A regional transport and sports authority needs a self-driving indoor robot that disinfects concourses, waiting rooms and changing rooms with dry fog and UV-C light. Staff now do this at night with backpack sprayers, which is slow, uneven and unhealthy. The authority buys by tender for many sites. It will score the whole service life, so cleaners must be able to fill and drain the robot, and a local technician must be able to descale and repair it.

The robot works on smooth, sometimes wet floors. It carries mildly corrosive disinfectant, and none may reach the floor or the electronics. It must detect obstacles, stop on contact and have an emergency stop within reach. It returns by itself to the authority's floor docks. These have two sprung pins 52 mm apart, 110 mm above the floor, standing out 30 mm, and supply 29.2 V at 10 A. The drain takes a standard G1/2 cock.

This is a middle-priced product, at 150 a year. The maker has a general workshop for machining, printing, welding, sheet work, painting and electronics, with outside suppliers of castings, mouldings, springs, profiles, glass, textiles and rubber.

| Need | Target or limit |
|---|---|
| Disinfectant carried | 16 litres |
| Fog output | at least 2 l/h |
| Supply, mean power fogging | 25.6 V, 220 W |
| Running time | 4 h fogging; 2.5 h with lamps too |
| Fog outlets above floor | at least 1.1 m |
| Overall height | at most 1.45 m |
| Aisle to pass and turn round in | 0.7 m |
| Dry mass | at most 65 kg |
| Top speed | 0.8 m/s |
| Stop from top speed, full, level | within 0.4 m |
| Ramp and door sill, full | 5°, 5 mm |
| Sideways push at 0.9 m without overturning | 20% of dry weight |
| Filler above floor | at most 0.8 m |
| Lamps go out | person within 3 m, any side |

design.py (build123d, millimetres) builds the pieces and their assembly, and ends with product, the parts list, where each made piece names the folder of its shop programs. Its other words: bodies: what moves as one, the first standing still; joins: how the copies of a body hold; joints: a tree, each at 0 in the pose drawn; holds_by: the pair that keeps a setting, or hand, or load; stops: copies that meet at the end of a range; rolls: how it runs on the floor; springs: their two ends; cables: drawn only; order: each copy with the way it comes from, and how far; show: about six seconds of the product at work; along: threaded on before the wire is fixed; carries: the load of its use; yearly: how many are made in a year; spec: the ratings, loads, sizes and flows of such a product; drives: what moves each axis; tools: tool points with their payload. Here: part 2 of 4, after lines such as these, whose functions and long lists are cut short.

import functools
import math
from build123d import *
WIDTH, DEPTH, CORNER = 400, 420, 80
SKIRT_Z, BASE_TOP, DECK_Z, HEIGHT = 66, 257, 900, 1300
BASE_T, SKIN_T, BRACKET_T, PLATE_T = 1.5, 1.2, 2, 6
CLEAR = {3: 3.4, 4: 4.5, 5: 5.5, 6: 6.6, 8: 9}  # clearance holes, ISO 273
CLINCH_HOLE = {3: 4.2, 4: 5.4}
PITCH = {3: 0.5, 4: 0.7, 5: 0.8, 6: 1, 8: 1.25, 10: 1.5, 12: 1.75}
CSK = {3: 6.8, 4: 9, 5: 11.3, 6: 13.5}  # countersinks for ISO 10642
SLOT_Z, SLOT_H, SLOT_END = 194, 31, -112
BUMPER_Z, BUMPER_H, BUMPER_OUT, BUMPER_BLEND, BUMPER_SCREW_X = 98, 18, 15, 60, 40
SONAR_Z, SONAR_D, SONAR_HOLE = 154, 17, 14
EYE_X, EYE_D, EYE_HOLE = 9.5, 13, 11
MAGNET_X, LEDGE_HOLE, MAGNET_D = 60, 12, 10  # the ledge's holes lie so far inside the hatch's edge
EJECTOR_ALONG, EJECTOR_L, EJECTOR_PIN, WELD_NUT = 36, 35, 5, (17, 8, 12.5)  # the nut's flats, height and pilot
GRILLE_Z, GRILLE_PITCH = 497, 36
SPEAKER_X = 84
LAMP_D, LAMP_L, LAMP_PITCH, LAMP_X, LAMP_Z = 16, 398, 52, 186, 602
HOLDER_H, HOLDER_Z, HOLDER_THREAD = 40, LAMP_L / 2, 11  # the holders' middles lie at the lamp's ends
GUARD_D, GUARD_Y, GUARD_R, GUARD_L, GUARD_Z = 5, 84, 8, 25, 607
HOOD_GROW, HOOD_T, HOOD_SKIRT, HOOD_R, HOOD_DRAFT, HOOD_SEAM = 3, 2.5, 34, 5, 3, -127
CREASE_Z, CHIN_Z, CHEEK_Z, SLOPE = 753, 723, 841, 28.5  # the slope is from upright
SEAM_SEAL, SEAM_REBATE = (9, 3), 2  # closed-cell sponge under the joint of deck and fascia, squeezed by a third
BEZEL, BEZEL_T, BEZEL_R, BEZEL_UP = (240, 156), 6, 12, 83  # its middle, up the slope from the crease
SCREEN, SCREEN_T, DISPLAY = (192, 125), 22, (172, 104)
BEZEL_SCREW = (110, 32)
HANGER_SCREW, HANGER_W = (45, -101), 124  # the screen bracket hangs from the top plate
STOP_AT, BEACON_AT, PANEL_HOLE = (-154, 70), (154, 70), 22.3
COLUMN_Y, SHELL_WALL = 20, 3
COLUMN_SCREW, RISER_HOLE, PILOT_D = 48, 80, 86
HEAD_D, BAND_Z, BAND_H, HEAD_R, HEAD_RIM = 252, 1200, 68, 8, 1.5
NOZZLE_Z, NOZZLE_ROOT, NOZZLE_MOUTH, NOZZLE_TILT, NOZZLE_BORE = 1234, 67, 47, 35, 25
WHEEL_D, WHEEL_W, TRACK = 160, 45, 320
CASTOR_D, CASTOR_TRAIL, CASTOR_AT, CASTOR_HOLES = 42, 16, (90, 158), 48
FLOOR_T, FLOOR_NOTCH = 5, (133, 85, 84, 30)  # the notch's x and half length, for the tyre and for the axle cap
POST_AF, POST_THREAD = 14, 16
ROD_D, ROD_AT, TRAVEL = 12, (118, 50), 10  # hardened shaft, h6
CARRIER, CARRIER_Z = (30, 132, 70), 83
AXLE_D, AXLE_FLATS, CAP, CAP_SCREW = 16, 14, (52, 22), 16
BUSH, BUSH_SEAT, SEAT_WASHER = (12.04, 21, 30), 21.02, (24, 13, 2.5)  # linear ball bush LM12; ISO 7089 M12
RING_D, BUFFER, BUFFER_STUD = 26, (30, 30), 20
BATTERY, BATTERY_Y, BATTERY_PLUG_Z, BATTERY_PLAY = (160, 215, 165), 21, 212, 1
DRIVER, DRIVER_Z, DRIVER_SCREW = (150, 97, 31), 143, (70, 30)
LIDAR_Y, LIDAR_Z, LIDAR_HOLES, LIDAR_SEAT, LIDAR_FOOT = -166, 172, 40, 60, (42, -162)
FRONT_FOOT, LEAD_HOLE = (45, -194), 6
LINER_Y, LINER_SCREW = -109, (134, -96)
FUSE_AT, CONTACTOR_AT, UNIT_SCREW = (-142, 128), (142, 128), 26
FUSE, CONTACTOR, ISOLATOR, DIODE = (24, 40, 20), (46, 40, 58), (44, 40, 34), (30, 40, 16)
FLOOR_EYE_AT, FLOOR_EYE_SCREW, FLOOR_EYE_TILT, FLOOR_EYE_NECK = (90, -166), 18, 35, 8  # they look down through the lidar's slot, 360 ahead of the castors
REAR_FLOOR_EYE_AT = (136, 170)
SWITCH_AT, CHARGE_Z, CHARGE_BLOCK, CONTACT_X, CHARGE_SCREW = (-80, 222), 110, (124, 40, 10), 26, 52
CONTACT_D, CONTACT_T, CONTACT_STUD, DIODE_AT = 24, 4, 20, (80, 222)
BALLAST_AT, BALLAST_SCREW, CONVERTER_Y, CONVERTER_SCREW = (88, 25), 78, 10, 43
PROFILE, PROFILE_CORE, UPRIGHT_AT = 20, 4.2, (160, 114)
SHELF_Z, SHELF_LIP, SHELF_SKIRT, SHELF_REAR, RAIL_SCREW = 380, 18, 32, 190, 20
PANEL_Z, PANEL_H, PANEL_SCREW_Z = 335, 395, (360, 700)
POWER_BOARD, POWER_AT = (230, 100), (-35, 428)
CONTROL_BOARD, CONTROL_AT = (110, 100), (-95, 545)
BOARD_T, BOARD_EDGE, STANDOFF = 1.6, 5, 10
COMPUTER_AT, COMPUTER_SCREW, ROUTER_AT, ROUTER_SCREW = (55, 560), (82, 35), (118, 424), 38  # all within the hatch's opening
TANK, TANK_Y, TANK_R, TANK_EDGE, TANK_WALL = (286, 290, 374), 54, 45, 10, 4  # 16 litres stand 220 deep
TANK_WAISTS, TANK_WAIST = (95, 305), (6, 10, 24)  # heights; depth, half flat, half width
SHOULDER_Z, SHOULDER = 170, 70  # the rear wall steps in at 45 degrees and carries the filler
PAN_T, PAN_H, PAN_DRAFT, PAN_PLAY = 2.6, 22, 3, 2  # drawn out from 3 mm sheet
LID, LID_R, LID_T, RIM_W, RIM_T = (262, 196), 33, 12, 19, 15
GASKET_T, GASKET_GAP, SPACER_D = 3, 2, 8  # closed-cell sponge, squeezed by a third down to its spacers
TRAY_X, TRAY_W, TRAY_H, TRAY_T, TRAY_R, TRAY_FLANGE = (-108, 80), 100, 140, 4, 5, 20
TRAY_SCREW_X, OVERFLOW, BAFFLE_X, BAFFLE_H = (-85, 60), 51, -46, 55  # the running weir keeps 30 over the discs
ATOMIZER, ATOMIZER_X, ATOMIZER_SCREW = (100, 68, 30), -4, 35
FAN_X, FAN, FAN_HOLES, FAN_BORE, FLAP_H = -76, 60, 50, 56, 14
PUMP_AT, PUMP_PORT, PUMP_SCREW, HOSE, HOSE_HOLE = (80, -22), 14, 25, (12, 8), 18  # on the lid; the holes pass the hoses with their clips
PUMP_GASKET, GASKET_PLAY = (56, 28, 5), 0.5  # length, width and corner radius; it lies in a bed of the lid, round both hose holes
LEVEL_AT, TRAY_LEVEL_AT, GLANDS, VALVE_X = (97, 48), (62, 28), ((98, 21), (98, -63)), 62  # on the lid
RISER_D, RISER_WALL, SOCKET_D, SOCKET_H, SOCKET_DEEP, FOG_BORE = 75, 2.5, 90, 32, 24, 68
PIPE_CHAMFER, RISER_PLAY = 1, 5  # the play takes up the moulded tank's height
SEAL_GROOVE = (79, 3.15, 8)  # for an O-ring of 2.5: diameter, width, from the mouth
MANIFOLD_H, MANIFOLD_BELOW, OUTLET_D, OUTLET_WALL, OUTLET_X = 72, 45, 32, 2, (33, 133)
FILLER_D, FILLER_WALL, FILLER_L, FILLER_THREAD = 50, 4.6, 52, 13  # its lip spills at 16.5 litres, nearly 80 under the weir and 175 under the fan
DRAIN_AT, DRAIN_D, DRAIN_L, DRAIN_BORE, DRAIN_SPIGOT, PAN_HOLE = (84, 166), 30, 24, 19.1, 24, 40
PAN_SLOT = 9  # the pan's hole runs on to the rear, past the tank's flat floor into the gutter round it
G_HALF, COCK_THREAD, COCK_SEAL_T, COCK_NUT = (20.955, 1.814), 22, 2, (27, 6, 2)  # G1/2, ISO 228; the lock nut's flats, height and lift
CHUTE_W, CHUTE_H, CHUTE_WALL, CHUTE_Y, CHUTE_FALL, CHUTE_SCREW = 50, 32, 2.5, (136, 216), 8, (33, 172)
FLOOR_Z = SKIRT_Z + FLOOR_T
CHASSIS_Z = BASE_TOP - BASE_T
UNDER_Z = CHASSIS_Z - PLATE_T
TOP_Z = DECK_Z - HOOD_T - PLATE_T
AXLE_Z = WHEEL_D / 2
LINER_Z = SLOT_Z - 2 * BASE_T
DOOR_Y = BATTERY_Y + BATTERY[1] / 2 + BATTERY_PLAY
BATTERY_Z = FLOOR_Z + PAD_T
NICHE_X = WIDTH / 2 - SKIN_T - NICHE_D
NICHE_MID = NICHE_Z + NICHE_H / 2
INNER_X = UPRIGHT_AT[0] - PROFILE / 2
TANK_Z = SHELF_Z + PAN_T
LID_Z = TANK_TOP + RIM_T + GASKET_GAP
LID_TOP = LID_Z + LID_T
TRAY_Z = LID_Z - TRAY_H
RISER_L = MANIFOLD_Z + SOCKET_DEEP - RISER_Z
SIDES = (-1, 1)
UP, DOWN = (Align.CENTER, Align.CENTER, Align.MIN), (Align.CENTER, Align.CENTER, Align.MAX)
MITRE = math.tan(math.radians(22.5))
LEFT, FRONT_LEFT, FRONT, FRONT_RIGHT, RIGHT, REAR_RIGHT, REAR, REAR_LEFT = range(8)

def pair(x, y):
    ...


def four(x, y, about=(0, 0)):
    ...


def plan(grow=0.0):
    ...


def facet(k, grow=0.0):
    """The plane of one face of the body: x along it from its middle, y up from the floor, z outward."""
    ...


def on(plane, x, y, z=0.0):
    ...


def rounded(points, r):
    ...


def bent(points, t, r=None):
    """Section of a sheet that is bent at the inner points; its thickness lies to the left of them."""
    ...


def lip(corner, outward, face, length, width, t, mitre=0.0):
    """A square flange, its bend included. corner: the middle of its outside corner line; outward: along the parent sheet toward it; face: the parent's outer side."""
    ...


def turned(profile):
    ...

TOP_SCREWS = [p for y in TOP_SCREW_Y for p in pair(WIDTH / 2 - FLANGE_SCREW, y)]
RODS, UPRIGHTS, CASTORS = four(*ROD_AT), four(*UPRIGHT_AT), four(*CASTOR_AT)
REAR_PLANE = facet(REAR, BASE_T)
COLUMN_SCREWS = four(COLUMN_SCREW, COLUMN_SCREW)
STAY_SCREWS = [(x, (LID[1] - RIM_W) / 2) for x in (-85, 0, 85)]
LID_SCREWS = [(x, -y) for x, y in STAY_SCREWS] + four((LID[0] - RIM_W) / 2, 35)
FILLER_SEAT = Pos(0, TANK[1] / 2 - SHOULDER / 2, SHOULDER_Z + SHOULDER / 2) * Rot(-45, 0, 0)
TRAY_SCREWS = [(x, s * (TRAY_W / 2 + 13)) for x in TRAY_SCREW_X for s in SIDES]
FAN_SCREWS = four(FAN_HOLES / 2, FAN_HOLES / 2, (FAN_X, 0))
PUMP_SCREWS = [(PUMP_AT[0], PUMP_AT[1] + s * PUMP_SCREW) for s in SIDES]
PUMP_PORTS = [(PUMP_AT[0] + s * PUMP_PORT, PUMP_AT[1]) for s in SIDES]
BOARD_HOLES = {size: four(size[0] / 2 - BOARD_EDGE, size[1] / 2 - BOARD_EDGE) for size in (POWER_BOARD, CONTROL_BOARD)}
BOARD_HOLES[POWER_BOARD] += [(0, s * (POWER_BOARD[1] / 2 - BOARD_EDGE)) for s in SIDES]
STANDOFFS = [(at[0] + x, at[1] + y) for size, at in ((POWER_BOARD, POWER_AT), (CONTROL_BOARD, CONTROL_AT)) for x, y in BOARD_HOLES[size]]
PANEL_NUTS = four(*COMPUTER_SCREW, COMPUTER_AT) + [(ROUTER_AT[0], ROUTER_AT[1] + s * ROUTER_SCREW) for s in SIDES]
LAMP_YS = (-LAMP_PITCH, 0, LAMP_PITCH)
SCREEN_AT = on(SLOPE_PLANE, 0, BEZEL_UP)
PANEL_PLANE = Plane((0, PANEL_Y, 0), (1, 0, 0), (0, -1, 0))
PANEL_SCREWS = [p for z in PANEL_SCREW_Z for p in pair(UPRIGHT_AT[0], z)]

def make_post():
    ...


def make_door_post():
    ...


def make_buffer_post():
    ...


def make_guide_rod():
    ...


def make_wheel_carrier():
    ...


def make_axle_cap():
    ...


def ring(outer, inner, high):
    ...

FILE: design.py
def make_lidar_bracket():
    """Goes in from below with the lidar on it; its foot shuts the base plate's window. Origin: on the plate's underside, in the lidar's axis."""
    top, h, wide = LIDAR_Z - SKIRT_Z, LIDAR_SEAT / 2, LIDAR_FOOT[0] + 8
    back = h + BRACKET_T
    with BuildPart() as bracket:
        extrude(Plane.YZ * bent([(0, -BRACKET_T), (back, -BRACKET_T), (back, top), (-h, top)], BRACKET_T), amount=h, both=True)
        with BuildSketch(), Locations((0, -6)):
            RectangleRounded(2 * wide, LIDAR_SEAT, 5)
        extrude(amount=-BRACKET_T)
        with Locations(*[(x, y, top) for x, y in four(LIDAR_HOLES / 2, LIDAR_HOLES / 2)]):
            Hole(CLEAR[3] / 2, 3)
        with Locations(*pair(LIDAR_FOOT[0], LIDAR_FOOT[1] - LIDAR_Y)):
            Hole(CLEAR[4] / 2, 3)
    return bracket.part


def make_front_bracket():
    """Ties the base cover to the base plate, behind the bumper. z = 0 is the plate's top."""
    front, screw = BASE_T - DEPTH / 2, BUMPER_Z - FLOOR_Z
    with BuildPart() as bracket:
        extrude(Plane.YZ * bent([(front, screw + 12), (front, 0), (FRONT_FOOT[1] + 10, 0)], BRACKET_T), amount=FRONT_FOOT[0] + 10, both=True)
        Box(2 * FRONT_FOOT[0] - 20, DEPTH, 12, align=UP, mode=Mode.SUBTRACT)
        with Locations(*[on(facet(FRONT), x, screw) for x in (-BUMPER_SCREW_X, BUMPER_SCREW_X)]):
            Hole(CLINCH_HOLE[4] / 2, 5)
        with Locations(*pair(*FRONT_FOOT)):
            Hole(CLEAR[4] / 2, 4)
    return bracket.part


def make_slot_liner():
    """Floor and back wall of the lidar's slot; z = 0 is its underside."""
    top, corners = UNDER_Z - LINER_Z, plan(-BASE_T - 1)
    wall = LINER_Y + BASE_T
    with BuildPart() as liner:
        extrude(Plane.YZ * bent([(-DEPTH / 2, 0), (wall, 0), (wall, top - BASE_T), (wall + 21, top - BASE_T)], BASE_T), amount=WIDTH / 2, both=True)
        with BuildSketch():
            Polygon(*corners, align=None)
            with Locations((0, LIDAR_Y)):
                Circle(30, mode=Mode.SUBTRACT)
        extrude(amount=top, mode=Mode.INTERSECT)
        for x, wide in ((0, 2 * LINER_SCREW[0] - 60), (-WIDTH / 2, WIDTH - 2 * LINER_SCREW[0] - 30), (WIDTH / 2, WIDTH - 2 * LINER_SCREW[0] - 30)):  # two lugs stay of the top flange
            with Locations((x, LINER_Y, top - 2 * BASE_T)):
                Box(wide, 60, 10, align=UP, mode=Mode.SUBTRACT)
        with Locations(*pair(*LINER_SCREW)):
            Hole(CLEAR[4] / 2)
    return liner.part


def make_charge_block():
    with BuildPart() as block:
        with BuildSketch():
            RectangleRounded(*CHARGE_BLOCK[:2], 8)
        extrude(amount=CHARGE_BLOCK[2])
        with Locations(*[(x, y, CHARGE_BLOCK[2]) for x, y in pair(CONTACT_X, 0)]):
            CounterBoreHole(CLEAR[6] / 2, CONTACT_D / 2 + 0.25, CONTACT_T - 1)
        with Locations(*pair(CHARGE_SCREW, 0)):
            Hole(2)
    return block.part


def make_charge_contact():
    r = CONTACT_D / 2
    return turned([(0, CONTACT_T), (r - 0.8, CONTACT_T), (r, CONTACT_T - 0.8), (r, 0), (3, 0), (3, 0.8 - CONTACT_STUD), (2.2, -CONTACT_STUD), (0, -CONTACT_STUD)])


# ---------------------------------------------------------------- cabinet frame and boards

def profile_outline():
    """T-slot section 20 x 20 with 6 mm slots."""
    h = PROFILE / 2
    side = [(-h + 0.8, h), (-3.1, h), (-3.1, 8.2), (-5.5, 8.2), (-5.5, 6.5), (-2.5, 3.5), (2.5, 3.5), (5.5, 6.5), (5.5, 8.2), (3.1, 8.2), (3.1, h), (h - 0.8, h)]
    return [(x * c + y * s, y * c - x * s) for c, s in ((1, 0), (0, 1), (-1, 0), (0, -1)) for x, y in side][::-1]


def make_upright():
    length = TOP_Z - CHASSIS_Z
    with BuildPart() as upright:
        with BuildSketch():
            Polygon(*profile_outline(), align=None)
            Circle(PROFILE_CORE / 2, mode=Mode.SUBTRACT)
        extrude(amount=length)
        with Locations((0, 0, length), Rot(180, 0, 0)):
            Hole(2.5, POST_THREAD)
    return upright.part


RAIL_Y = UPRIGHT_AT[1] + PROFILE / 2 - 0.5


def make_shelf():
    """Stands on the chassis deck by four legs; the tank slides in from the rear, up to the lip. z = 0 is the face that the drip pan lies on."""
    t, leg = BRACKET_T, SHELF_Z - CHASSIS_Z
    x, front, corner = INNER_X - 2 * t, TANK_Y - TANK[1] / 2 - PAN_PLAY - 4 - t, SHELF_REAR - 25
    with BuildPart() as shelf:
        with BuildSketch():
            Polygon((-x, -RAIL_Y), (-114, -RAIL_Y), (-114, front + 2 * t), (114, front + 2 * t), (114, -RAIL_Y), (x, -RAIL_Y), (x, corner), (x - 25, SHELF_REAR), (25 - x, SHELF_REAR), (-x, corner), align=None)
            with Locations((DRAIN_AT[0], DRAIN_AT[1] + 25)):  # the drain's way in
                SlotCenterToCenter(50, PAN_HOLE + 6, rotation=90, mode=Mode.SUBTRACT)
        extrude(amount=-t)
        add([lip((s * INNER_X, (corner - RAIL_Y) / 2, 0), (s, 0, 0), (0, 0, 1), corner + RAIL_Y, SHELF_SKIRT, t) for s in SIDES])
        add(lip((0, front, -t), (0, -1, 0), (0, 0, -1), 210, SHELF_LIP, t))
        with Locations(*[(a, b, -SHELF_SKIRT) for a, b in four(INNER_X - t / 2, RAIL_Y - PROFILE / 2)]):
            Box(t, PROFILE, leg - SHELF_SKIRT, align=DOWN)
        with BuildSketch(Plane.YZ), Locations(*pair(UPRIGHT_AT[1], -RAIL_SCREW)):
            Circle(CLEAR[5] / 2)
        extrude(amount=WIDTH, both=True, mode=Mode.SUBTRACT)
    return shelf.part


def make_tank_stay():
    """An angle on the lid's rear edge: the tank's handle, screwed to the rear uprights from behind. z = 0 is the lid's top."""
    back, toe = UPRIGHT_AT[1] + PROFILE / 2 + BRACKET_T, COLUMN_Y + STAY_SCREWS[0][1] - 8
    with BuildPart() as stay:
        extrude(Plane.YZ * bent([(toe, 0), (back, 0), (back, SHELF_SKIRT)], BRACKET_T), amount=STAY_SCREWS[-1][0] + 20, both=True)
        with BuildSketch(Plane.XZ.offset(-back)), Locations((0, RAIL_SCREW)):
            RectangleRounded(2 * UPRIGHT_AT[0] + PROFILE, 2 * (SHELF_SKIRT - RAIL_SCREW), 4)
        extrude(amount=BRACKET_T)
        with Locations(*[(x, y + COLUMN_Y) for x, y in STAY_SCREWS], *[Pos(x, back, z) * Rot(90, 0, 0) for x, z in pair(UPRIGHT_AT[0], RAIL_SCREW)]):
            Hole(CLEAR[5] / 2)
    return stay.part


def make_electronics_panel():
    """x across, y up from the floor, z toward the hatch; z = 0 is its front."""
    with BuildPart() as panel:
        with BuildSketch():
            with Locations((0, PANEL_Z + PANEL_H / 2)):
                RectangleRounded(2 * UPRIGHT_AT[0] + PROFILE, PANEL_H, 5)
            with Locations(*pair(UPRIGHT_AT[0], CHASSIS_Z)):  # legs, which set its height
                Rectangle(PROFILE, PANEL_SCREW_Z[0] - CHASSIS_Z, align=UP[1:])
            for places, d in ((PANEL_SCREWS, CLEAR[5]), (STANDOFFS, CLINCH_HOLE[3]), (PANEL_NUTS, CLINCH_HOLE[4])):
                with Locations(*places):
                    Circle(d / 2, mode=Mode.SUBTRACT)
            with Locations((0, PANEL_Z + PANEL_H / 2)), GridLocations(130, 345, 3, 2), GridLocations(10, 0, 2, 1):  # for cable ties
                SlotOverall(8, 3, rotation=90, mode=Mode.SUBTRACT)
        extrude(amount=-BRACKET_T)
    return panel.part


def bare_board(size):
    with BuildPart() as board:
        with BuildSketch():
            Rectangle(*size)
            with Locations(*BOARD_HOLES[size]):
                Circle(1.6, mode=Mode.SUBTRACT)
        extrude(amount=BOARD_T)
    return board.part


def make_power_board():
    return bare_board(POWER_BOARD)


def make_control_board():
    return bare_board(CONTROL_BOARD)


def top_plate_blank():
    corners, front = plan(-4), HOOD_SEAM - SEAM_SEAL[0] / 2
    with BuildPart() as plate:
        with BuildSketch():
            add(rounded([(corners[0][0], front), (corners[5][0], front), *corners[5:], corners[0]], 2))
            with Locations(*pair(118, -36)):
                RectangleRounded(100, 110, 15, mode=Mode.SUBTRACT)
            for place, d in (((0, COLUMN_Y), RISER_HOLE), (STOP_AT, 50), (BEACON_AT, 50)):
                with Locations(place):
                    Circle(d / 2, mode=Mode.SUBTRACT)
        extrude(amount=PLATE_T)
        for places, d in ((UPRIGHTS, 5), (TOP_SCREWS + pair(*HANGER_SCREW), 4)):
            with Locations(*[(x, y, PLATE_T) for x, y in places]):
                CounterSinkHole(CLEAR[d] / 2, CSK[d] / 2, counter_sink_angle=90)
        with Locations(*[(x, y + COLUMN_Y) for x, y in COLUMN_SCREWS]):
            Hole(2.5)
    return plate.part


def make_top_plate():
    with BuildPart() as plate:
        add(top_plate_blank())
        with Locations((0, HOOD_SEAM, PLATE_T)):  # bed of the seam's seal
            Box(WIDTH, SEAM_SEAL[0] + 1, SEAM_REBATE, align=DOWN, mode=Mode.SUBTRACT)
    return plate.part


def make_seam_seal():
    with BuildPart() as seal:
        Box(WIDTH - 4, *SEAM_SEAL, align=UP)
    return seal.part


def make_screen_bracket():
    """In the screen's frame: z = 0 is the fascia's face."""
    foot, back, x = -HOOD_T - BRACKET_T, BEZEL_T - SCREEN_T - BRACKET_T, SCREEN[0] / 2 + 2 + BRACKET_T
    toe, c, s = BEZEL_SCREW[0] + 8, math.cos(math.radians(SLOPE)), math.sin(math.radians(SLOPE))
    knee = ((TOP_Z - CREASE_Z - (back + BRACKET_T) * s) / c - BEZEL_UP, back + BRACKET_T)
    with BuildPart() as bracket:
        extrude(Plane.XZ * bent([(-toe, foot), (-x, foot), (-x, back), (x, back), (x, foot), (toe, foot)], BRACKET_T), amount=48, both=True)
        extrude(Plane.YZ * bent([(knee[0] + 28 * s, knee[1] - 28 * c), knee, (48, knee[1])], BRACKET_T), amount=HANGER_W / 2, both=True)
        with Locations(*[SCREEN_AT.inverse() * Pos(x, y, TOP_Z) for x, y in pair(*HANGER_SCREW)]):
            Hole(CLINCH_HOLE[4] / 2, 3)
        with Locations(*four(*BEZEL_SCREW)):
            Hole(CLEAR[3] / 2)
        with Locations(*four(37.5, 37.5)):  # VESA 75
            Hole(CLEAR[4] / 2)
        with BuildSketch():
            RectangleRounded(56, 50, 6)
        extrude(amount=2 * back, mode=Mode.SUBTRACT)
    return bracket.part


# ---------------------------------------------------------------- tank and fog unit

def tank_body(inset):
    """The tank's outer form, or with inset its room; two waists stiffen the walls, and the rear wall steps in for the filler."""
    deep, flat, wide = TANK_WAIST
    shift, knee = inset * math.tan(math.atan2(deep, wide - flat) / 2), SHOULDER_Z - inset * MITRE
    waists = [(z + dz, d) for z in TANK_WAISTS for dz, d in ((-wide - shift, 0), (-flat - shift, deep), (flat + shift, deep), (wide + shift, 0))]
    with BuildPart() as body:
        for z, d in sorted([(inset, 0), *waists, (knee, 0), (knee + SHOULDER, 0), (TANK[2] - inset, 0)]):
            step = SHOULDER * (z > knee)
            with BuildSketch(Plane.XY.offset(z)), Locations((0, -step / 2)):
                RectangleRounded(TANK[0] - 2 * (inset + d), TANK[1] - step - 2 * (inset + d), TANK_R - inset - d)
        loft(ruled=True)
        fillet(body.edges().group_by(Axis.Z)[0] + body.edges().group_by(Axis.Z)[-1], TANK_EDGE - inset)
    return body.part


MOUTH = (LID[0] - 2 * RIM_W, LID[1] - 2 * RIM_W, LID_R - RIM_W)


def make_tank():
    with BuildPart() as tank:
        add(tank_body(0))
        add(tank_body(TANK_WALL), mode=Mode.SUBTRACT)
        with BuildSketch(Plane.XY.offset(TANK[2])):
            with Locations((0, COLUMN_Y - TANK_Y)):
                RectangleRounded(*MOUTH)
        extrude(amount=-TANK_WALL - 3, mode=Mode.SUBTRACT)
        with Locations(FILLER_SEAT):
            Hole(FILLER_D / 2 - 2, TANK_WALL + 1)
        with Locations((DRAIN_AT[0], DRAIN_AT[1] - TANK_Y)):
            Hole(DRAIN_SPIGOT / 2, TANK_WALL + 1)
    return tank.part


def lid_ring(high, hole):
    with BuildPart() as body:
        with BuildSketch():
            RectangleRounded(*LID, LID_R)
            RectangleRounded(*MOUTH, mode=Mode.SUBTRACT)
            with Locations(*LID_SCREWS, *STAY_SCREWS):
                Circle(hole / 2, mode=Mode.SUBTRACT)
        extrude(amount=high)
    return body.part


def make_tank_rim():
    return lid_ring(RIM_T, 6)  # for M5 inserts


def make_lid_gasket():
    return lid_ring(GASKET_T, SPACER_D + 0.4)


def make_filler_neck():
    r, bore, top = FILLER_D / 2, FILLER_D / 2 - FILLER_WALL, FILLER_L
    return turned([(bore, -TANK_WALL), (r - 2.1, -TANK_WALL), (r - 2.1, 0), (r, 0), (r, top - 1.5), (r - 1.5, top), (bore, top)])


def make_drain_boss():
    r, spigot, core = DRAIN_D / 2, DRAIN_SPIGOT / 2 - 0.1, DRAIN_BORE / 2
    return turned([(core, TANK_WALL), (spigot, TANK_WALL), (spigot, 0), (r, 0), (r, 1 - DRAIN_L), (r - 1, -DRAIN_L), (G_HALF[0] / 2, -DRAIN_L), (G_HALF[0] / 2, 16 - DRAIN_L), (core, 16 - DRAIN_L)])


def pan_body(grow, high):
    """The room in the drip pan, or with grow its outer form; z = 0 is the inner floor."""
    spread = PAN_PLAY + grow + high * math.tan(math.radians(PAN_DRAFT))
    with BuildPart() as body:
        with BuildSketch(Plane((0, 0, high), (1, 0, 0), (0, 0, -1))):
            RectangleRounded(TANK[0] + 2 * spread, TANK[1] + 2 * spread, TANK_R + spread)
        extrude(amount=high + grow, taper=PAN_DRAFT)
        fillet(body.edges().group_by(Axis.Z)[0], 7 + grow)
    return body.part


def make_drip_pan():
    with BuildPart() as pan:
        add(pan_body(PAN_T, PAN_H))
        add(pan_body(0, PAN_H + 1), mode=Mode.SUBTRACT)
        with BuildSketch(), Locations((DRAIN_AT[0], DRAIN_AT[1] - TANK_Y + PAN_SLOT / 2)):
            SlotCenterToCenter(PAN_SLOT, PAN_HOLE, rotation=90)
        extrude(amount=PAN_T, both=True, mode=Mode.SUBTRACT)
    return pan.part


def make_chute():
    """Lies under the pan's hole and the cock, and leads what leaks out through the rear panel. Origin: on the chassis deck, at y = 0."""
    (front, rear), t = CHUTE_Y, CHUTE_WALL
    with BuildPart() as chute:
        with BuildSketch(Plane.YZ):
            Polygon((front, 0), (DEPTH / 2 - 6, 0), (DEPTH / 2 - 4, 2), (rear, 2), (rear, 8), (DEPTH / 2 - 20, CHUTE_H), (front, CHUTE_H), align=None)
        extrude(amount=CHUTE_W / 2, both=True)
        with BuildSketch(), Locations((0, CHUTE_SCREW[1])):
            SlotCenterToCenter(2 * CHUTE_SCREW[0], 14)
            with Locations(*pair(CHUTE_SCREW[0], 0)):
                Circle(CLEAR[4] / 2, mode=Mode.SUBTRACT)
        extrude(amount=4)
        with BuildSketch(Plane.YZ):
            Polygon((front + t, 4 + CHUTE_FALL), (rear, 4), (rear, CHUTE_H), (front + t, CHUTE_H), align=None)
        extrude(amount=CHUTE_W / 2 - t, both=True, mode=Mode.SUBTRACT)
    return chute.part


LID_TAPS = [(FAN_SCREWS + PUMP_SCREWS, 4, PITCH[4]), ([LEVEL_AT, TRAY_LEVEL_AT], 10, PITCH[10]), (GLANDS, 12, 1.5)]
LID_HOLES = [(LID_SCREWS + STAY_SCREWS, CLEAR[5]), (TRAY_SCREWS, 5), (PUMP_PORTS, HOSE_HOLE)]  # the tray's take M4 inserts
SOCKET_SPIGOT = FOG_BORE + 10
PUMP_BED = (PUMP_GASKET[0] + 2 * GASKET_PLAY, PUMP_GASKET[1] + 2 * GASKET_PLAY, PUMP_GASKET[2] + GASKET_PLAY)


def make_lid():
    with BuildPart() as lid:
        with BuildSketch():
            RectangleRounded(*LID, LID_R)
        extrude(amount=LID_T)
        for places, d in [*LID_HOLES, ([(0, 0)], SOCKET_SPIGOT), ([(FAN_X, 0)], FAN_BORE)] + [row[:2] for row in LID_TAPS]:
            with Locations(*places):
                Hole(d / 2)
        with BuildSketch(Plane.XY.offset(LID_T)), Locations(PUMP_AT):
            RectangleRounded(*PUMP_BED)
        extrude(amount=-GASKET_GAP, mode=Mode.SUBTRACT)
    return lid.part


def make_pump_gasket():
    """The pump's foot squeezes it by a third, so that no fog passes the hose holes into the cabinet."""
    with BuildPart() as gasket:
        with BuildSketch():
            RectangleRounded(*PUMP_GASKET)
            with Locations(*pair(PUMP_PORT, 0)):
                Circle(HOSE_HOLE / 2, mode=Mode.SUBTRACT)
        extrude(amount=GASKET_T)
    return gasket.part


def make_riser_socket():
    """The riser slides in through an O-ring."""
    r, spigot, bore, (d, wide, start) = SOCKET_D / 2, SOCKET_SPIGOT / 2 - 0.1, RISER_D / 2 + 0.2, SEAL_GROOVE
    socket = [(x, SOCKET_H - z) for x, z in ((FOG_BORE / 2, SOCKET_DEEP), (bore, SOCKET_DEEP), (bore, start + wide), (d / 2, start + wide), (d / 2, start), (bore, start), (bore, 2), (bore + 1, 0))]
    return turned([*socket, (r, SOCKET_H), (r, 0), (spigot, 0), (spigot, 4 - LID_T), (FOG_BORE / 2, 4 - LID_T)])


def make_tray():
    """A trough bent hot from one sheet; z = 0 is its underside."""
    y, top, toe = TRAY_W / 2, TRAY_H - TRAY_T, TRAY_W / 2 + TRAY_FLANGE
    with BuildPart() as tray:
        extrude(Plane.YZ.offset(TRAY_X[0]) * bent([(-toe, top), (-y, top), (-y, 0), (y, 0), (y, top), (toe, top)], TRAY_T, TRAY_R), amount=TRAY_X[1] - TRAY_X[0])
        with Locations(*TRAY_SCREWS, *[(ATOMIZER_X + s * ATOMIZER_SCREW, 0) for s in SIDES]):
            Hole(CLEAR[4] / 2)
        with Locations((VALVE_X, 0)):
            Hole(6.15)
    return tray.part


def tray_wall(window):
    with BuildPart() as wall:
        with BuildSketch() as outline:
            Rectangle(TRAY_W - 2 * TRAY_T, TRAY_H - TRAY_T, align=UP[1:])
            fillet(outline.vertices().group_by(Axis.Y)[0], TRAY_R)
            if window:  # its sill sets the depth over the discs
                with Locations((0, OVERFLOW)):
                    RectangleRounded(56, 22, 4, align=UP[1:], mode=Mode.SUBTRACT)
        extrude(amount=TRAY_T)
    return wall.part


def make_tray_end():
    return tray_wall(False)


def make_tray_weir():
    return tray_wall(True)


def make_baffle():
    with BuildPart() as baffle:
        Box(TRAY_W - 2 * TRAY_T, BAFFLE_H, TRAY_T, align=(Align.CENTER, Align.MAX, Align.MIN))
    return baffle.part


def pipe(d, wall, length):
    """Chamfered at both ends, to enter its seals."""
    with BuildPart() as body:
        add(ring(d, d - 2 * wall, length))
        chamfer(body.edges().filter_by(GeomType.CIRCLE).group_by(SortBy.RADIUS)[-1], PIPE_CHAMFER)
    return body.part


def make_riser():
    return pipe(RISER_D, RISER_WALL, RISER_L)


def make_outlet_pipe():
    return pipe(OUTLET_D, OUTLET_WALL, OUTLET_X[1] - OUTLET_X[0])


def make_manifold():
    r, bore = SOCKET_D / 2, RISER_D / 2 + 0.05
    socket = [(FOG_BORE / 2, SOCKET_DEEP), (bore, SOCKET_DEEP), (bore, 2), (bore + 1, 0)]
    with BuildPart() as manifold:
        add(turned([*socket, (r, 0), (r, MANIFOLD_H - 2), (r - 2, MANIFOLD_H), (0, MANIFOLD_H), (0, MANIFOLD_H - 6), (FOG_BORE / 2, MANIFOLD_H - 6)]))
        with Locations(Pos(0, 0, MANIFOLD_BELOW) * Rot(0, 90, 0)):
            Hole(OUTLET_D / 2 + 0.05)
    return manifold.part


# ---------------------------------------------------------------- bought units

def make_hub_stator():
    """Axle, wound stator, encoder and the inner rings of two ball bearings; z points inboard."""
    end, shoulder = TRACK / 2 - ROD_AT[0] + CARRIER[0] / 2, TRACK / 2 - ROD_AT[0] - CARRIER[0] / 2
    with BuildPart() as stator:
        add(turned([(0, -19), (11.4, -19), (11.4, -9), (12, -9), (12, 2), (36, 2), (36, -10), (42, -10), (42, 10), (36, 10), (36, 7), (26, 7), (26, 9), (11.4, 9), (11.4, 19), (10, 19), (10, shoulder), (AXLE_D / 2, shoulder), (AXLE_D / 2, end - 1), (AXLE_D / 2 - 1, end), (0, end)]))
        with PolarLocations(48, 27):
            Box(14, 8, 24)  # a wound tooth
        with Locations(*[(s * (AXLE_FLATS / 2 + 2), 0, shoulder) for s in SIDES]):
            Box(4, AXLE_D, end, align=UP, mode=Mode.SUBTRACT)
        with Locations((0, 0, end)):
            Hole(5, end - 6)
    return stator.part


def make_hub_brake():
    """Magnet and sprung armature plate, round the axle; drawn released."""
    return turned([(12.5, 2), (35.5, 2), (35.5, -12.3), (54, -12.3), (54, -14.5), (23, -14.5), (23, -9), (12.5, -9)])


def make_hub_lining():
    """The friction ring on the hub's outer side plate: 200 N of springs give 4 N m on its 49 mm radius."""
    return turned([(44, -14.7), (54, -14.7), (54, -17), (44, -17)])


def make_hub_rotor():
    """Rim with its magnets, both side plates, the bearings' outer rings and the shaft seal."""
    h = WHEEL_W / 2
    with BuildPart() as rotor:
        add(turned([(0, -h), (26, -h), (30, 2 - h), (54, 2 - h), (56, 0.5 - h), (64, 0.5 - h), (64, h - 0.5), (56, h - 0.5), (54, h - 2), (30, h - 2), (26, h), (10.1, h), (10.1, 19.5), (11.5, 19.5), (11.5, 9.5), (22, 9.5), (22, 17), (59, 17), (59, -17), (22, -17), (22, -9.5), (11.5, -9.5), (11.5, -19.5), (0, -19.5)]))
        with PolarLocations(57.6, 30):
            Box(3.6, 10, 24)
        with Locations((0, 0, 1.5 - h)), PolarLocations(60, 6):  # cover screws
            Cylinder(2.5, 1.5, align=DOWN)
    return rotor.part


def make_tyre():
    with BuildPart() as tyre:
        with BuildSketch(Plane.XZ) as section:
            with Locations((64, 0)):
                Rectangle(WHEEL_D / 2 - 64, WHEEL_W, align=(Align.MIN, Align.CENTER))
            fillet(section.vertices().group_by(Axis.X)[-1], 6)
            with Locations((WHEEL_D / 2, 0)), GridLocations(0, 11, 1, 3):
                Rectangle(3, 1.8, mode=Mode.SUBTRACT)
        revolve()
    return tyre.part


def make_castor_plate():
    with BuildPart() as plate:
        with BuildSketch():
            RectangleRounded(CASTOR_HOLES + 12, CASTOR_HOLES + 12, 5)
            with Locations(*four(CASTOR_HOLES / 2, CASTOR_HOLES / 2)):
                Circle(CLEAR[5] / 2, mode=Mode.SUBTRACT)
        extrude(amount=-3)
        add(turned([(0, -3), (15, -3), (17, -6), (17, -11), (5, -11), (5, -16.2), (8, -16.2), (8, -18.5), (0, -18.5)]))  # ball race and king pin
    return plate.part


CASTOR_AXLE = (0, CASTOR_TRAIL, CASTOR_D / 2 - SKIRT_Z)


def make_castor_fork():
    _, y, z = CASTOR_AXLE
    with BuildPart() as fork:
        with BuildSketch(Plane.YZ) as side:
            Polygon((-18, -11.1), (-18, -24), (y - 6, z - 7), (y + 8, z - 7), (y + 8, -22), (18, -11.1), align=None)
            fillet(side.vertices().group_by(Axis.Y)[0], 6)
        extrude(amount=18.5, both=True)
        fillet(fork.edges().filter_by(Axis.Y).group_by(Axis.Z)[-1], 3)
        with Locations((0, 0, -16)):
            Box(32, 80, 60, align=DOWN, mode=Mode.SUBTRACT)
        Hole(5.1, 17)
        with Locations(Pos(CASTOR_AXLE) * Rot(0, 90, 0)):
            Hole(3)
    return fork.part


def make_castor_axle():
    with BuildPart() as axle:
        Cylinder(3, 46)
        with BuildSketch(Plane.XY.offset(18.5), Plane.XY.offset(-22)):
            RegularPolygon(4.5, 6, major_radius=False)
        extrude(amount=3.5)
    return axle.part


def make_castor_wheel():
    with BuildPart() as wheel:
        with Locations((0, 0, 8.2), (0, 0, -8.2)):
            Cylinder(CASTOR_D / 2, 14)
        fillet(wheel.edges().filter_by(GeomType.CIRCLE), 2.5)
        Cylinder(8, 31.6)
        Hole(3.05)
    return wheel.part


def make_bush():
    bore, d, length = BUSH
    with BuildPart() as bush:
        Cylinder(d / 2, length, align=UP)
        chamfer(bush.edges().filter_by(GeomType.CIRCLE), 0.4)
        Hole(bore / 2)
    return bush.part


def make_buffer():
    r, high = BUFFER[0] / 2, BUFFER[1]
    return turned([(0, BUFFER_STUD), (4, BUFFER_STUD), (4, 0), (r, 0), (r, 3 - high), (r - 3, -high), (0, -high)])


def make_battery():
    with BuildPart() as pack:
        Box(*BATTERY, align=UP)
        fillet(pack.edges(), 4)
        with Locations(*[(x, BATTERY[1] / 2, BATTERY_PLUG_Z - BATTERY_Z) for x in (-20, 20)]):  # XT90 sockets: load and charge
            Box(24, 8, 14, mode=Mode.SUBTRACT)
    return pack.part


def unit(size, ears, ear_t, holes, fins=0, ports=()):
    """A boxed unit on a mounting plate; ports: (x, y, z, length, width, height) of its sockets."""
    with BuildPart() as box:
        with BuildSketch():
            RectangleRounded(*ears, 3)
            with Locations(*holes):
                Circle(CLEAR[4] / 2, mode=Mode.SUBTRACT)
        extrude(amount=ear_t)
        with BuildSketch():
            RectangleRounded(*size[:2], 3)
        extrude(amount=size[2])
        if fins:
            with Locations((0, 0, size[2])), GridLocations((size[0] - 10) / fins, 0, fins, 1):
                Box((size[0] - 10) / fins * 0.6, size[1], 12, mode=Mode.SUBTRACT)
        for x, y, z, *sizes in ports:
            with Locations((x, y, z)):
                Box(*sizes, mode=Mode.SUBTRACT)
    return box.part


def make_driver():
    return unit((128, *DRIVER[1:]), DRIVER[:2], 3, four(*DRIVER_SCREW), 12, [(x, DRIVER[1] / 2, 14, 16, 8, 11) for x in (-40, -15, 40)] + [(s * 64, 0, 14, 8, 30, 9) for s in SIDES])

COMPUTER_PORTS = dict(zip(("can", "screen", "supply", "lidar", "speaker", "router"), range(-60, 61, 24)))


def make_computer():
    return unit((150, 110, 42), (176, 110), 2, four(*COMPUTER_SCREW), 16, [(x, -55, 16, 15, 8, 12) for x in COMPUTER_PORTS.values()])


def make_router():
    return unit((60, 64, 24), (60, 88), 2, [(0, -ROUTER_SCREW), (0, ROUTER_SCREW)], 0, [(x, 32, 14, 15, 8, 12) for x in (-17, 17)])


def make_ballast():
    return unit((44, 142, 30), (44, 168), 2, [(0, -BALLAST_SCREW), (0, BALLAST_SCREW)], 0, [(0, s * 71, 17, 30, 8, 10) for s in SIDES])


def make_converter():
    return unit((74, 74, 32), (98, 30), 2, pair(CONVERTER_SCREW, 0), 8, [(x, -37, 12, 14, 8, 10) for x in (-18, 18)])


def power_unit(size, stud=5):
    """A housing with two ears and two terminal studs."""
    with BuildPart() as body:
        add(unit(size, (size[0], 2 * UNIT_SCREW + 12), 2, [(0, -UNIT_SCREW), (0, UNIT_SCREW)]))
        with Locations(*[(0, s * 11, size[2]) for s in SIDES]):
            Cylinder(stud, 3, align=UP)
            Cylinder(stud / 2, 2 * stud - 1, align=UP)
    return body.part


def make_contactor():
    return power_unit(CONTACTOR, 8)


def make_fuse():
    return power_unit(FUSE)


def make_charge_diode():
    return power_unit(DIODE)


def make_isolator():
    """A battery switch behind the cover, its neck through it; z = 0 is the cover's inner face, and z points in."""
    with BuildPart() as body:
        add(power_unit(ISOLATOR, 8))
        Cylinder(11, BASE_T + 3, align=DOWN)
        with Locations((0, 0, -BASE_T - 3)):
            Cylinder(9.1, 13, align=UP, mode=Mode.SUBTRACT)
    return body.part


def make_lidar_base():
    with BuildPart() as base:
        with BuildSketch():
            RectangleRounded(56, 56, 6)
        extrude(amount=17)
        Cylinder(8, 32, align=UP)
        with Locations(*four(LIDAR_HOLES / 2, LIDAR_HOLES / 2)):
            Hole(1.5, 6)
    return base.part


def make_lidar_head():
    with BuildPart() as head:
        with Locations((0, 0, 17.2)):
            Cylinder(27, 33, align=UP)
        fillet(head.edges().group_by(Axis.Z)[-1], 3)
        Hole(8.1, 32.2)
        with Locations(*[Pos(x, -27, SLOT_Z + SLOT_H / 2 - LIDAR_Z) * Rot(90, 0, 0) for x in (-8, 8)]):  # laser and receiver
            Hole(6, 5)
    return head.part


def push_in_sensor(face, hole, panel=BASE_T):
    r = hole / 2
    return turned([(0, 0.6), (face / 2 - 3, 0.6), (face / 2 - 2.4, 1.5), (face / 2 - 0.6, 1.5), (face / 2, 0), (r - 0.05, 0), (r - 0.05, -panel - 0.1), (r + 0.35, -panel - 0.2), (r - 0.4, -panel - 4.5), (r - 0.4, -panel - 7.5), (0, -panel - 7.5)])


def make_presence_lens():
    with BuildPart() as lens:
        with Locations((0, 0, 0.6)):
            Cylinder(3, 1.6, align=UP)
        fillet(lens.edges().group_by(Axis.Z)[-1], 1.4)
    return lens.part


def make_floor_eye():
    """Hangs under the deck, its lead in a neck through it; its window looks forward and down."""
    tilt = math.radians(FLOOR_EYE_TILT)
    chin = (-14 + 14 * math.sin(tilt), -12 - 14 * math.cos(tilt))
    with BuildPart() as eye:
        with BuildSketch(Plane.YZ):
            Polygon((-14, 0), (-14, -12), chin, (10, chin[1]), (10, 0), align=None)
        extrude(amount=11, both=True)
        with BuildSketch():
            SlotCenterToCenter(2 * FLOOR_EYE_SCREW, 12)
            with Locations(*pair(FLOOR_EYE_SCREW, 0)):
                Circle(CLEAR[4] / 2, mode=Mode.SUBTRACT)
        extrude(amount=-2)
        Cylinder(FLOOR_EYE_NECK / 2, PLATE_T + 2, align=UP)
        with Locations(*[Pos(x, (chin[0] - 14) / 2, (chin[1] - 12) / 2) * Rot(90 + FLOOR_EYE_TILT, 0, 0) for x in (-5, 5)]):
            Hole(4, 1)
    return eye.part


def make_rear_floor_eye():
    return push_in_sensor(SONAR_D, SONAR_HOLE, FLOOR_T)


def make_presence_sensor():
    return push_in_sensor(SONAR_D, SONAR_HOLE, SKIN_T)


def make_sonar():
    return push_in_sensor(SONAR_D, SONAR_HOLE)


def make_sonar_eye():
    return push_in_sensor(EYE_D, EYE_HOLE)


def make_sonar_mesh():
    with BuildPart() as mesh:
        with Locations((0, 0, 0.6)):
            Cylinder(EYE_D / 2 - 3, 0.8, align=UP)
    return mesh.part


def make_speaker():
    with BuildPart() as box:
        with BuildSketch():
            RectangleRounded(2 * SPEAKER_X + 12, 14, 4)
            with Locations(*pair(SPEAKER_X, 0)):
                Circle(CLEAR[3] / 2, mode=Mode.SUBTRACT)
        extrude(amount=-3)
        with BuildSketch():
            RectangleRounded(4 * GRILLE_PITCH + 6, 42, 6)
        extrude(amount=-22)
        with GridLocations(GRILLE_PITCH, 0, 4, 1):
            Cone(5, 16, 5, align=DOWN, mode=Mode.SUBTRACT)
    return box.part


def make_screen():
    with BuildPart() as screen:
        with BuildSketch(Plane.XY.offset(BEZEL_T)):
            RectangleRounded(*SCREEN, 2)
        extrude(amount=-SCREEN_T)
        with Locations((0, 3, BEZEL_T)):
            Box(DISPLAY[0] + 2.2, DISPLAY[1] + 2.2, 2, align=DOWN, mode=Mode.SUBTRACT)
        with Locations(*[(x, y, BEZEL_T - SCREEN_T) for x, y in four(37.5, 37.5)]):  # VESA 75
            Hole(2, 8)
        with Locations((0, 0, BEZEL_T - SCREEN_T)):
            Box(30, 14, 8, mode=Mode.SUBTRACT)
    return screen.part


def make_display():
    with BuildPart() as glass:
        with Locations((0, 3, BEZEL_T)):
            Box(*DISPLAY, 2, align=DOWN)
    return glass.part


def make_switch_body():
    """Collar and M22 barrel of a panel switch; the panel's face is z = 0."""
    return turned([(0, -16), (11, -16), (11, 0), (14.5, 0), (14.5, 3), (9.1, 3), (9.1, -10), (0, -10)])


def make_switch_contacts():
    with BuildPart() as block:
        with BuildSketch(Plane.XY.offset(-16)):
            RectangleRounded(30, 34, 4)
        extrude(amount=-24)
        with Locations(*[(x, y, -40) for x, y in four(7, 10)]):
            Hole(3, 3)
    return block.part


def make_panel_nut():
    with BuildPart() as nut:
        Cylinder(14.5, 6, align=DOWN)
        with PolarLocations(14.5, 12):
            Hole(1.4, mode=Mode.SUBTRACT)
        Hole(11)
    return nut.part


def make_stop_head():
    with BuildPart() as head:
        add(turned([(0, -5), (9, -5), (9, 8), (14.7, 8), (14.7, 5.3), (15.5, 5.3), (15.5, 21), (14, 22.5), (0, 22.5)]))
        with Locations((0, 0, 10)), PolarLocations(16, 16):
            Cylinder(1, 14, align=UP, mode=Mode.SUBTRACT)
    return head.part


def make_switch_knob():
    with BuildPart() as knob:
        add(turned([(0, -9.9), (9, -9.9), (9, 3.1), (13, 3.1), (13, 6), (0, 6)]))
        with BuildSketch(Plane.XY.offset(6)):
            SlotOverall(30, 7, rotation=90)
        extrude(amount=9)
    return knob.part


def make_beacon():
    with BuildPart() as lamp:
        add(turned([(0, -18), (11, -18), (11, 0), (19, 0), (19, 9), (0, 9)]))
    return lamp.part


def make_beacon_lens():
    with BuildPart() as lens:
        with Locations((0, 0, 9)):
            Cylinder(20, 21, align=UP)
        fillet(lens.edges().group_by(Axis.Z)[-1], 11)
    return lens.part


LAMP_OUT = LAMP_X - NICHE_X


G5_PIN, G5_PITCH, G5_LONG = 2.3, 4.75, 7  # G5 cap, IEC 60061


def make_lamp_holder():
    """Origin: on the mirror, level with the lamp's end; the lamp lies along +y, drops in from +z and locks by a quarter turn."""
    with BuildPart() as holder:
        with BuildSketch():
            RectangleRounded(22, HOLDER_H, 3)
        extrude(amount=LAMP_OUT + 7)
        for y, d, slot in ((0.1, LAMP_D + 0.2, LAMP_D + 0.2), (G5_LONG + 0.5, G5_PITCH + G5_PIN + 0.04, G5_PIN + 0.3)):
            with BuildSketch(Plane.XZ.offset(y)), Locations((0, LAMP_OUT)):
                Circle(d / 2)
                Rectangle(slot, 20, align=UP[1:])
            extrude(amount=-HOLDER_H, mode=Mode.SUBTRACT)
        with Locations((0, 10)):
            Hole(2, HOLDER_THREAD)
        with Locations((0, -10)):
            Cylinder(4, 3, align=DOWN)
    return holder.part


def make_lamp():
    r, end = LAMP_D / 2, LAMP_L / 2
    with BuildPart() as lamp:
        add(turned([(0, -end), (r, -end), (r, 28 - end), (r - 0.4, 28 - end), (r - 0.4, end - 28), (r, end - 28), (r, end), (0, end)]))
        with Locations(*[(x, 0, s * end) for x, _ in pair(G5_PITCH / 2, 0) for s in SIDES]):
            Cylinder(G5_PIN / 2, 2 * G5_LONG)
    return lamp.part


def make_atomizer():
    with BuildPart() as head:
        with BuildSketch():
            RectangleRounded(*ATOMIZER[:2], 8)
        extrude(amount=ATOMIZER[2])
        with Locations((0, 0, ATOMIZER[2])), GridLocations(31, 31, 3, 2):  # six 20 mm discs under their screw rings
            CounterBoreHole(10, 13.5, 1.5, 5)
        with Locations(*pair(ATOMIZER_SCREW, 0)):
            Hole(2, 9)
    return head.part


def make_fan_frame():
    with BuildPart() as frame:
        with BuildSketch(Plane.XY, Plane.XY.offset(21)):
            RectangleRounded(FAN, FAN, 4)
        extrude(amount=4)
        Cylinder(FAN / 2 - 0.2, 25, align=UP)
        with Locations(*four(FAN_HOLES / 2, FAN_HOLES / 2)):
            Cylinder(4, 25, align=UP)
            Hole(2.15)
        Hole(FAN_BORE / 2 + 0.5)
        Cylinder(14, 3, align=UP)
        for angle in (0, 90):
            Box(FAN - 2, 3, 3, rotation=(0, 0, angle), align=UP)
        Cylinder(4, 16, align=UP)
    return frame.part


def make_fan_rotor():
    with BuildPart() as rotor:
        with Locations((0, 0, 3.2)):
            Cylinder(14, 21, align=UP)
        with Locations((0, 0, 13.5)), PolarLocations(19.5, 7):
            Box(14, 18, 1.2, rotation=(50, 0, 0))
        Hole(4.05, 16.2)
    return rotor.part


def make_flap_seat():
    with BuildPart() as seat:
        with BuildSketch():
            RectangleRounded(FAN, FAN, 4)
            with Locations(*four(FAN_HOLES / 2, FAN_HOLES / 2)):
                Circle(CLEAR[4] / 2, mode=Mode.SUBTRACT)
        extrude(amount=FLAP_H)
        with Locations(Rot(180, 0, 0)):
            CounterBoreHole(FAN_BORE / 2 - 3, FAN_BORE / 2, FLAP_H - 3)
        with Locations((0, 0, FLAP_H)):  # the bar that the flap hangs from
            Box(FAN - 2, 4, 3, align=DOWN)
    return seat.part


def make_flap():
    """Lies against its seat; the fan's draught folds both halves down."""
    with BuildPart() as flap:
        Cylinder(FAN_BORE / 2 - 1, 0.5, align=DOWN)
    return flap.part


def make_hose_clip():
    with BuildPart() as clip:
        Cylinder(HOSE[0] / 2 + 0.5, 5, align=UP)
        with Locations((0, HOSE[0] / 2, 0)):  # the pinched ear
            Box(4, 4.6, 5, align=UP)
        Hole(HOSE[0] / 2 - 0.1)
    return clip.part


def barb():
    """A hose tail with two ridges, up from z = 0."""
    r = HOSE[1] / 2
    return turned([(2.8, 0), (r + 0.1, 0), (r + 0.1, 4), (r + 0.5, 4), (r + 0.1, 8), (r + 0.5, 8), (r - 0.2, 12), (2.8, 12)])


def make_pump():
    """A diaphragm pump that stands on the lid, both barbs pointing down."""
    with BuildPart() as pump:
        with BuildSketch():
            RectangleRounded(2 * PUMP_PORT + HOSE_HOLE + 6, 2 * PUMP_SCREW + 12, 5)
            with Locations((0, PUMP_SCREW), (0, -PUMP_SCREW)):
                Circle(CLEAR[4] / 2, mode=Mode.SUBTRACT)
        extrude(amount=4)
        with BuildSketch():
            RectangleRounded(44, 38, 6)
        extrude(amount=28)
        Cylinder(16, 78, align=UP)
        with Locations(*pair(PUMP_PORT, 0)):
            add(barb(), rotation=(180, 0, 0))
            Hole(2.8, LID_T)
        with Locations((0, 0, 8)):
            Box(2 * PUMP_PORT + 6, 20, 8, align=UP, mode=Mode.SUBTRACT)
    return pump.part


SUCTION_L, FEED_L = round(LID_TOP - TANK_Z - TANK_WALL - 18), 70


def make_suction_hose():
    return ring(*HOSE, SUCTION_L)


def make_feed_hose():
    return ring(*HOSE, FEED_L)


def make_strainer():
    with BuildPart() as strainer:
        add([barb(), turned([(2.8, 0), (10, 0), (10, -15), (0, -15), (0, -13), (8, -13), (8, -2), (2.8, -2)])])
        with Locations((0, 0, -7.5)), PolarLocations(9, 10):
            Box(5, 3, 9, mode=Mode.SUBTRACT)
    return strainer.part


def float_switch(floats):
    """A reed stem that screws into the lid from below; floats: their depths."""
    end = -floats[-1] - 18
    with BuildPart() as switch:
        add(turned([(0, LID_T), (5, LID_T), (5, 0), (4, 0), (4, end), (6, end), (6, end - 2), (0, end - 2)]))
        with BuildSketch():
            RegularPolygon(7, 6, major_radius=False)
        extrude(amount=-5)
        with Locations(*[(0, 0, -z) for z in floats]):
            Cylinder(10.5, 20)
    return switch.part


def make_tank_switch():
    return float_switch((172, 358))  # full at 16 litres, low at 2


def make_tray_switch():
    return float_switch((TRAY_H - TRAY_T - OVERFLOW + 5,))


def make_return_valve():
    with BuildPart() as valve:
        Cylinder(6, TRAY_T + 7, align=UP)
        with BuildSketch():
            RectangleRounded(22, 22, 3)
        extrude(amount=-27)
        with Locations(Pos(-11, 0, -14.5) * Rot(0, -90, 0)):  # potted coil
            Cylinder(12, 34, align=UP)
        Hole(3.5)
    return valve.part


COCK_PLUG, COCK_SPOUT = (0, 30, -26), (0, 55, -36)  # the spout points down and out, 15 outside the rear panel and within the rear bumper


def make_cock_body():
    _, reach, drop = COCK_SPOUT
    with BuildPart() as cock:
        Cylinder(G_HALF[0] / 2, COCK_THREAD, align=UP)
        with BuildSketch():
            RegularPolygon(13.5, 6, major_radius=False)
        extrude(amount=-8)
        Cylinder(12, 38, align=DOWN)
        with Locations(Pos(0, 0, COCK_PLUG[2]) * Rot(-90, 0, 0)):
            Cylinder(11, COCK_PLUG[1] + 12, align=UP)
        with Locations(Pos(COCK_PLUG) * Rot(0, -90, 0)):
            Cylinder(14, 30)
        for r, start, mode in ((7.5, 0, Mode.ADD), (5, -4, Mode.SUBTRACT)):
            with BuildLine(Plane.YZ):
                FilletPolyline((start, COCK_PLUG[2]), (reach + drop - COCK_PLUG[2], COCK_PLUG[2]), (reach, drop), radius=10)
            with BuildSketch(Plane(COCK_SPOUT, z_dir=(0, 1, -1))):
                Circle(r)
            sweep(mode=mode)
        with Locations(Pos(COCK_PLUG) * Rot(0, -90, 0) * Pos(0, 0, 15)):
            Hole(10.05, 27)
        with Locations((0, 0, COCK_THREAD)):
            Hole(6, COCK_THREAD + 5 - COCK_PLUG[2])
    return cock.part


def make_cock_plug():
    """Shut as drawn: its bore stands upright."""
    with BuildPart() as plug:
        with Locations(Pos(COCK_PLUG) * Rot(0, -90, 0)):
            with Locations((0, 0, -11.9)):
                Cylinder(10, 30, align=UP)
            with Locations((0, 0, 20)):
                Box(36, 8, 8)
        with Locations(COCK_PLUG):
            Hole(5)
    return plug.part


def make_filler_cap():
    r, top = FILLER_D / 2, FILLER_THREAD
    with BuildPart() as cap:
        add(turned([(r, 2 - top), (r + 4, 2 - top), (r + 4, 1.5), (r + 2.5, 3), (0, 3), (0, 0), (r, 0)]))
        with PolarLocations(r + 4.5, 24):
            Cylinder(1.4, 40, mode=Mode.SUBTRACT)
    return cap.part


def make_grommet(hole, bore, panel, flange):
    """The panel reaches down from z = 0."""
    r, rim = hole / 2, hole / 2 + flange
    return turned([(bore / 2, flange), (rim, flange), (rim, 0), (r, 0), (r, -panel), (rim, -panel), (rim, -panel - flange), (bore / 2, -panel - flange)])


def make_gland():
    with BuildPart() as gland:
        add(turned([(0, -8), (6, -8), (6, 5.5), (8.4, 5.5), (8.4, 16), (6, 22), (0, 22)]))
        with BuildSketch():
            RegularPolygon(7.5, 6, major_radius=False)
        extrude(amount=3.5)
        Hole(2.6)
    return gland.part


def make_o_ring(bore, cord):
    with BuildPart() as seal:
        Torus((bore + cord) / 2, cord / 2)
    return seal.part


def make_weld_nut():  # DIN 929 M10
    flats, high, pilot = WELD_NUT
    with BuildPart() as nut:
        add([make_nut(10, flats, high), turned([(5, 0), (pilot / 2, 0), (pilot / 2, -1.1), (5, -1.1)])])
    return nut.part


def make_ejector():
    """A spring plunger: with the hatch's screws out, it tips the top edge out to be gripped. z = 0 is the hatch's inner face."""
    with BuildPart() as sleeve:
        add(turned([(0, -1), (5, -1), (5, -EJECTOR_L - 1), (0, -EJECTOR_L - 1)]))
        Hole(EJECTOR_PIN / 2 + 0.03, 20)
    return sleeve.part


def make_ejector_pin():
    """Drawn pressed in by the hatch."""
    with BuildPart() as pin:
        Cylinder(EJECTOR_PIN / 2, 20, align=DOWN)
        fillet(pin.edges().group_by(Axis.Z)[-1], 1.5)
    return pin.part


def make_magnet():
    with BuildPart() as magnet:
        Cylinder(MAGNET_D / 2, 3, align=UP)
    return magnet.part


# ---------------------------------------------------------------- standard fasteners

LOCK_NUT = {3: (5.5, 2.4, 4), 4: (7, 3.2, 5), 6: (10, 5.2, 7), 8: (13, 6.8, 9.2)}  # across flats, thread, height
PLAIN_NUT = (10, 5.2)  # ISO 4032 M6: across flats, height


def socket_screw(d, length, head, key, deep):
    tip = 0.12 * d
    with BuildPart() as screw:
        add(turned([(0, -length), (d / 2 - tip, -length), (d / 2, tip - length), *head, (0, head[-1][1])]))
        with BuildSketch(Plane.XY.offset(head[-1][1])):
            RegularPolygon(key / 2, 6, major_radius=False)
        extrude(amount=-deep, mode=Mode.SUBTRACT)
    return screw.part


@functools.cache
def make_cap_screw(d, length):  # ISO 4762
    r, key = {3: (2.75, 2.5), 4: (3.5, 3), 5: (4.25, 4), 6: (5, 5), 8: (6.5, 6)}[d]
    return socket_screw(d, length, [(d / 2, 0), (r, 0), (r, 0.9 * d), (r - 0.1 * d, d)], key, 0.55 * d)


@functools.cache
def make_button_screw(d, length):  # ISO 7380
    r, key = {3: (2.85, 2), 4: (3.8, 2.5), 5: (4.75, 3), 6: (5.25, 4)}[d]
    k = 0.55 * d
    return socket_screw(d, length, [(d / 2, 0), (r, 0), (r, 0.15 * k), (0.9 * r, 0.42 * k), (0.7 * r, 0.76 * k), (0.46 * r, k)], key, 0.6 * k)


@functools.cache
def make_sunk_screw(d, length):  # ISO 10642
    return socket_screw(d, length, [(d / 2, -0.62 * d), (1.12 * d, 0)], {3: 2, 4: 2.5, 5: 3, 6: 4}[d], 0.4 * d)


@functools.cache
def make_nut(d, flats, high):
    with BuildPart() as nut:
        with BuildSketch():
            RegularPolygon(flats / 2, 6, major_radius=False)
            Circle(d / 2, mode=Mode.SUBTRACT)
        extrude(amount=high)
    return nut.part


@functools.cache
def make_lock_nut(d):  # ISO 10511
    flats, threaded, high = LOCK_NUT[d]
    with BuildPart() as nut:
        add([make_nut(d, flats, threaded), ring(0.94 * flats, d, high)])
    return nut.part


def make_set_screw():  # ISO 4026 M3x4
    return socket_screw(3, 4, [(1.5, 0)], 1.5, 1.5)


@functools.cache
def make_clinch_nut(d):
    r, high, shank = {3: 3.15, 4: 3.95}[d], d / 2, CLINCH_HOLE[d] / 2
    return turned([(d / 2, -0.9), (shank, -0.9), (shank, 0), (r, 0), (r, high), (d / 2, high)])


@functools.cache
def make_stud(d, length):
    return turned([(0, 0), (d / 2, 0), (d / 2, length - 0.12 * d), (0.38 * d, length), (0, length)])


@functools.cache
def make_insert(d, length):
    return turned([(d / 2, 0), (d / 2 + 0.5, 0), (d / 2 + 0.5, -length), (d / 2, -length)])


def make_standoff():
    return ring(CLINCH_HOLE[3], 3, STANDOFF + BRACKET_T)


def make_slot_nut():
    """z = 0 is the profile's face; y runs along the slot. A sprung ball in its back keeps it where it is put."""
    with BuildPart() as nut:
        with BuildSketch(Plane.XZ):
            Polygon((-2.9, -0.6), (-2.9, -1.8), (-5, -1.8), (-5, -3.6), (-2.9, -5.7), (2.9, -5.7), (5, -3.6), (5, -1.8), (2.9, -1.8), (2.9, -0.6), align=None)
        extrude(amount=8, both=True)
        with Locations((0, 5.5, -5)):
            Sphere(1.5)
        Hole(2.5)
    return nut.part


# ---------------------------------------------------------------- places in the robot

FLIP = Rot(180, 0, 0)
LID_AT = Pos(0, COLUMN_Y, LID_Z)
TRAY_AT = Pos(0, COLUMN_Y, TRAY_Z)
HEAD_AT = Pos(0, COLUMN_Y, BAND_Z)
FILLER_AT = Pos(0, TANK_Y, TANK_Z) * FILLER_SEAT
COCK_AT = Pos(*DRAIN_AT, TANK_Z - DRAIN_L - 0.8 * COCK_SEAL_T - COCK_NUT[1] - COCK_NUT[2])
HUBS = [Pos(s * TRACK / 2, 0, AXLE_Z) * Rot(0, -s * 90, 0) for s in SIDES]
NICHES = [on(facet(k), 0, NICHE_MID, NICHE_X - WIDTH / 2) for k in (LEFT, RIGHT)]
HOLDERS = [n * Pos(a, LAMP_Z - NICHE_MID) * Rot(0, 0, turn) * Pos(0, -HOLDER_Z) for n in NICHES for turn in (0, 180) for a in LAMP_YS]
LAMPS = [n * Pos(a, LAMP_Z - NICHE_MID, LAMP_OUT) * Rot(90, 0, 0) for n in NICHES for a in LAMP_YS]
NOZZLES = [Pos(0, COLUMN_Y, NOZZLE_Z) * Rot(0, 0, a) for a in (0, 180)]
SWITCH_PLACE = on(REAR_PLANE, -SWITCH_AT[0], SWITCH_AT[1])
DIODE_PLACE, ISOLATOR_PLACE = [on(REAR_PLANE, -x, z, -BASE_T) * FLIP * Rot(0, 0, 90) for x, z in (DIODE_AT, SWITCH_AT)]
GUARD_POSTS = [n * Pos(s * GUARD_Y, GUARD_Z - NICHE_MID) for n in NICHES for s in SIDES]
DOOR_PLANE = Plane((0, DOOR_Y, 0), (-1, 0, 0), (0, 1, 0))
DRIVER_AT = on(DOOR_PLANE, 0, DRIVER_Z, BASE_T)
REAR_FLOOR_EYES = [Pos(x, y, SKIRT_Z) * FLIP for x, y in pair(*REAR_FLOOR_EYE_AT)]
RAIL_BOLTS = [  # shelf, tank stay, electronics panel
    *[Plane((s * INNER_X, y, SHELF_Z - RAIL_SCREW), (0, 1, 0), (-s, 0, 0)).location for s in SIDES for y in (-UPRIGHT_AT[1], UPRIGHT_AT[1])],
    *[Plane((x, y, LID_TOP + RAIL_SCREW), (-1, 0, 0), (0, 1, 0)).location for x, y in pair(UPRIGHT_AT[0], UPRIGHT_AT[1] + PROFILE / 2)],
    *[on(PANEL_PLANE, x, z, -BRACKET_T) for x, z in PANEL_SCREWS]]
ROD_ENDS = [place for x, y in RODS for place in (Pos(x, y, SKIRT_Z) * FLIP, Pos(x, y, CHASSIS_Z))]
WALL_IN_TRAY = Plane.YZ.location
SEAL_Z = SEAL_GROOVE[2] + SEAL_GROOVE[1] / 2

if __name__ == "__main__":
    post, door_post, buffer_post, guide_rod, carrier, axle_cap = make_post(), make_door_post(), make_buffer_post(), make_guide_rod(), make_wheel_carrier(), make_axle_cap()
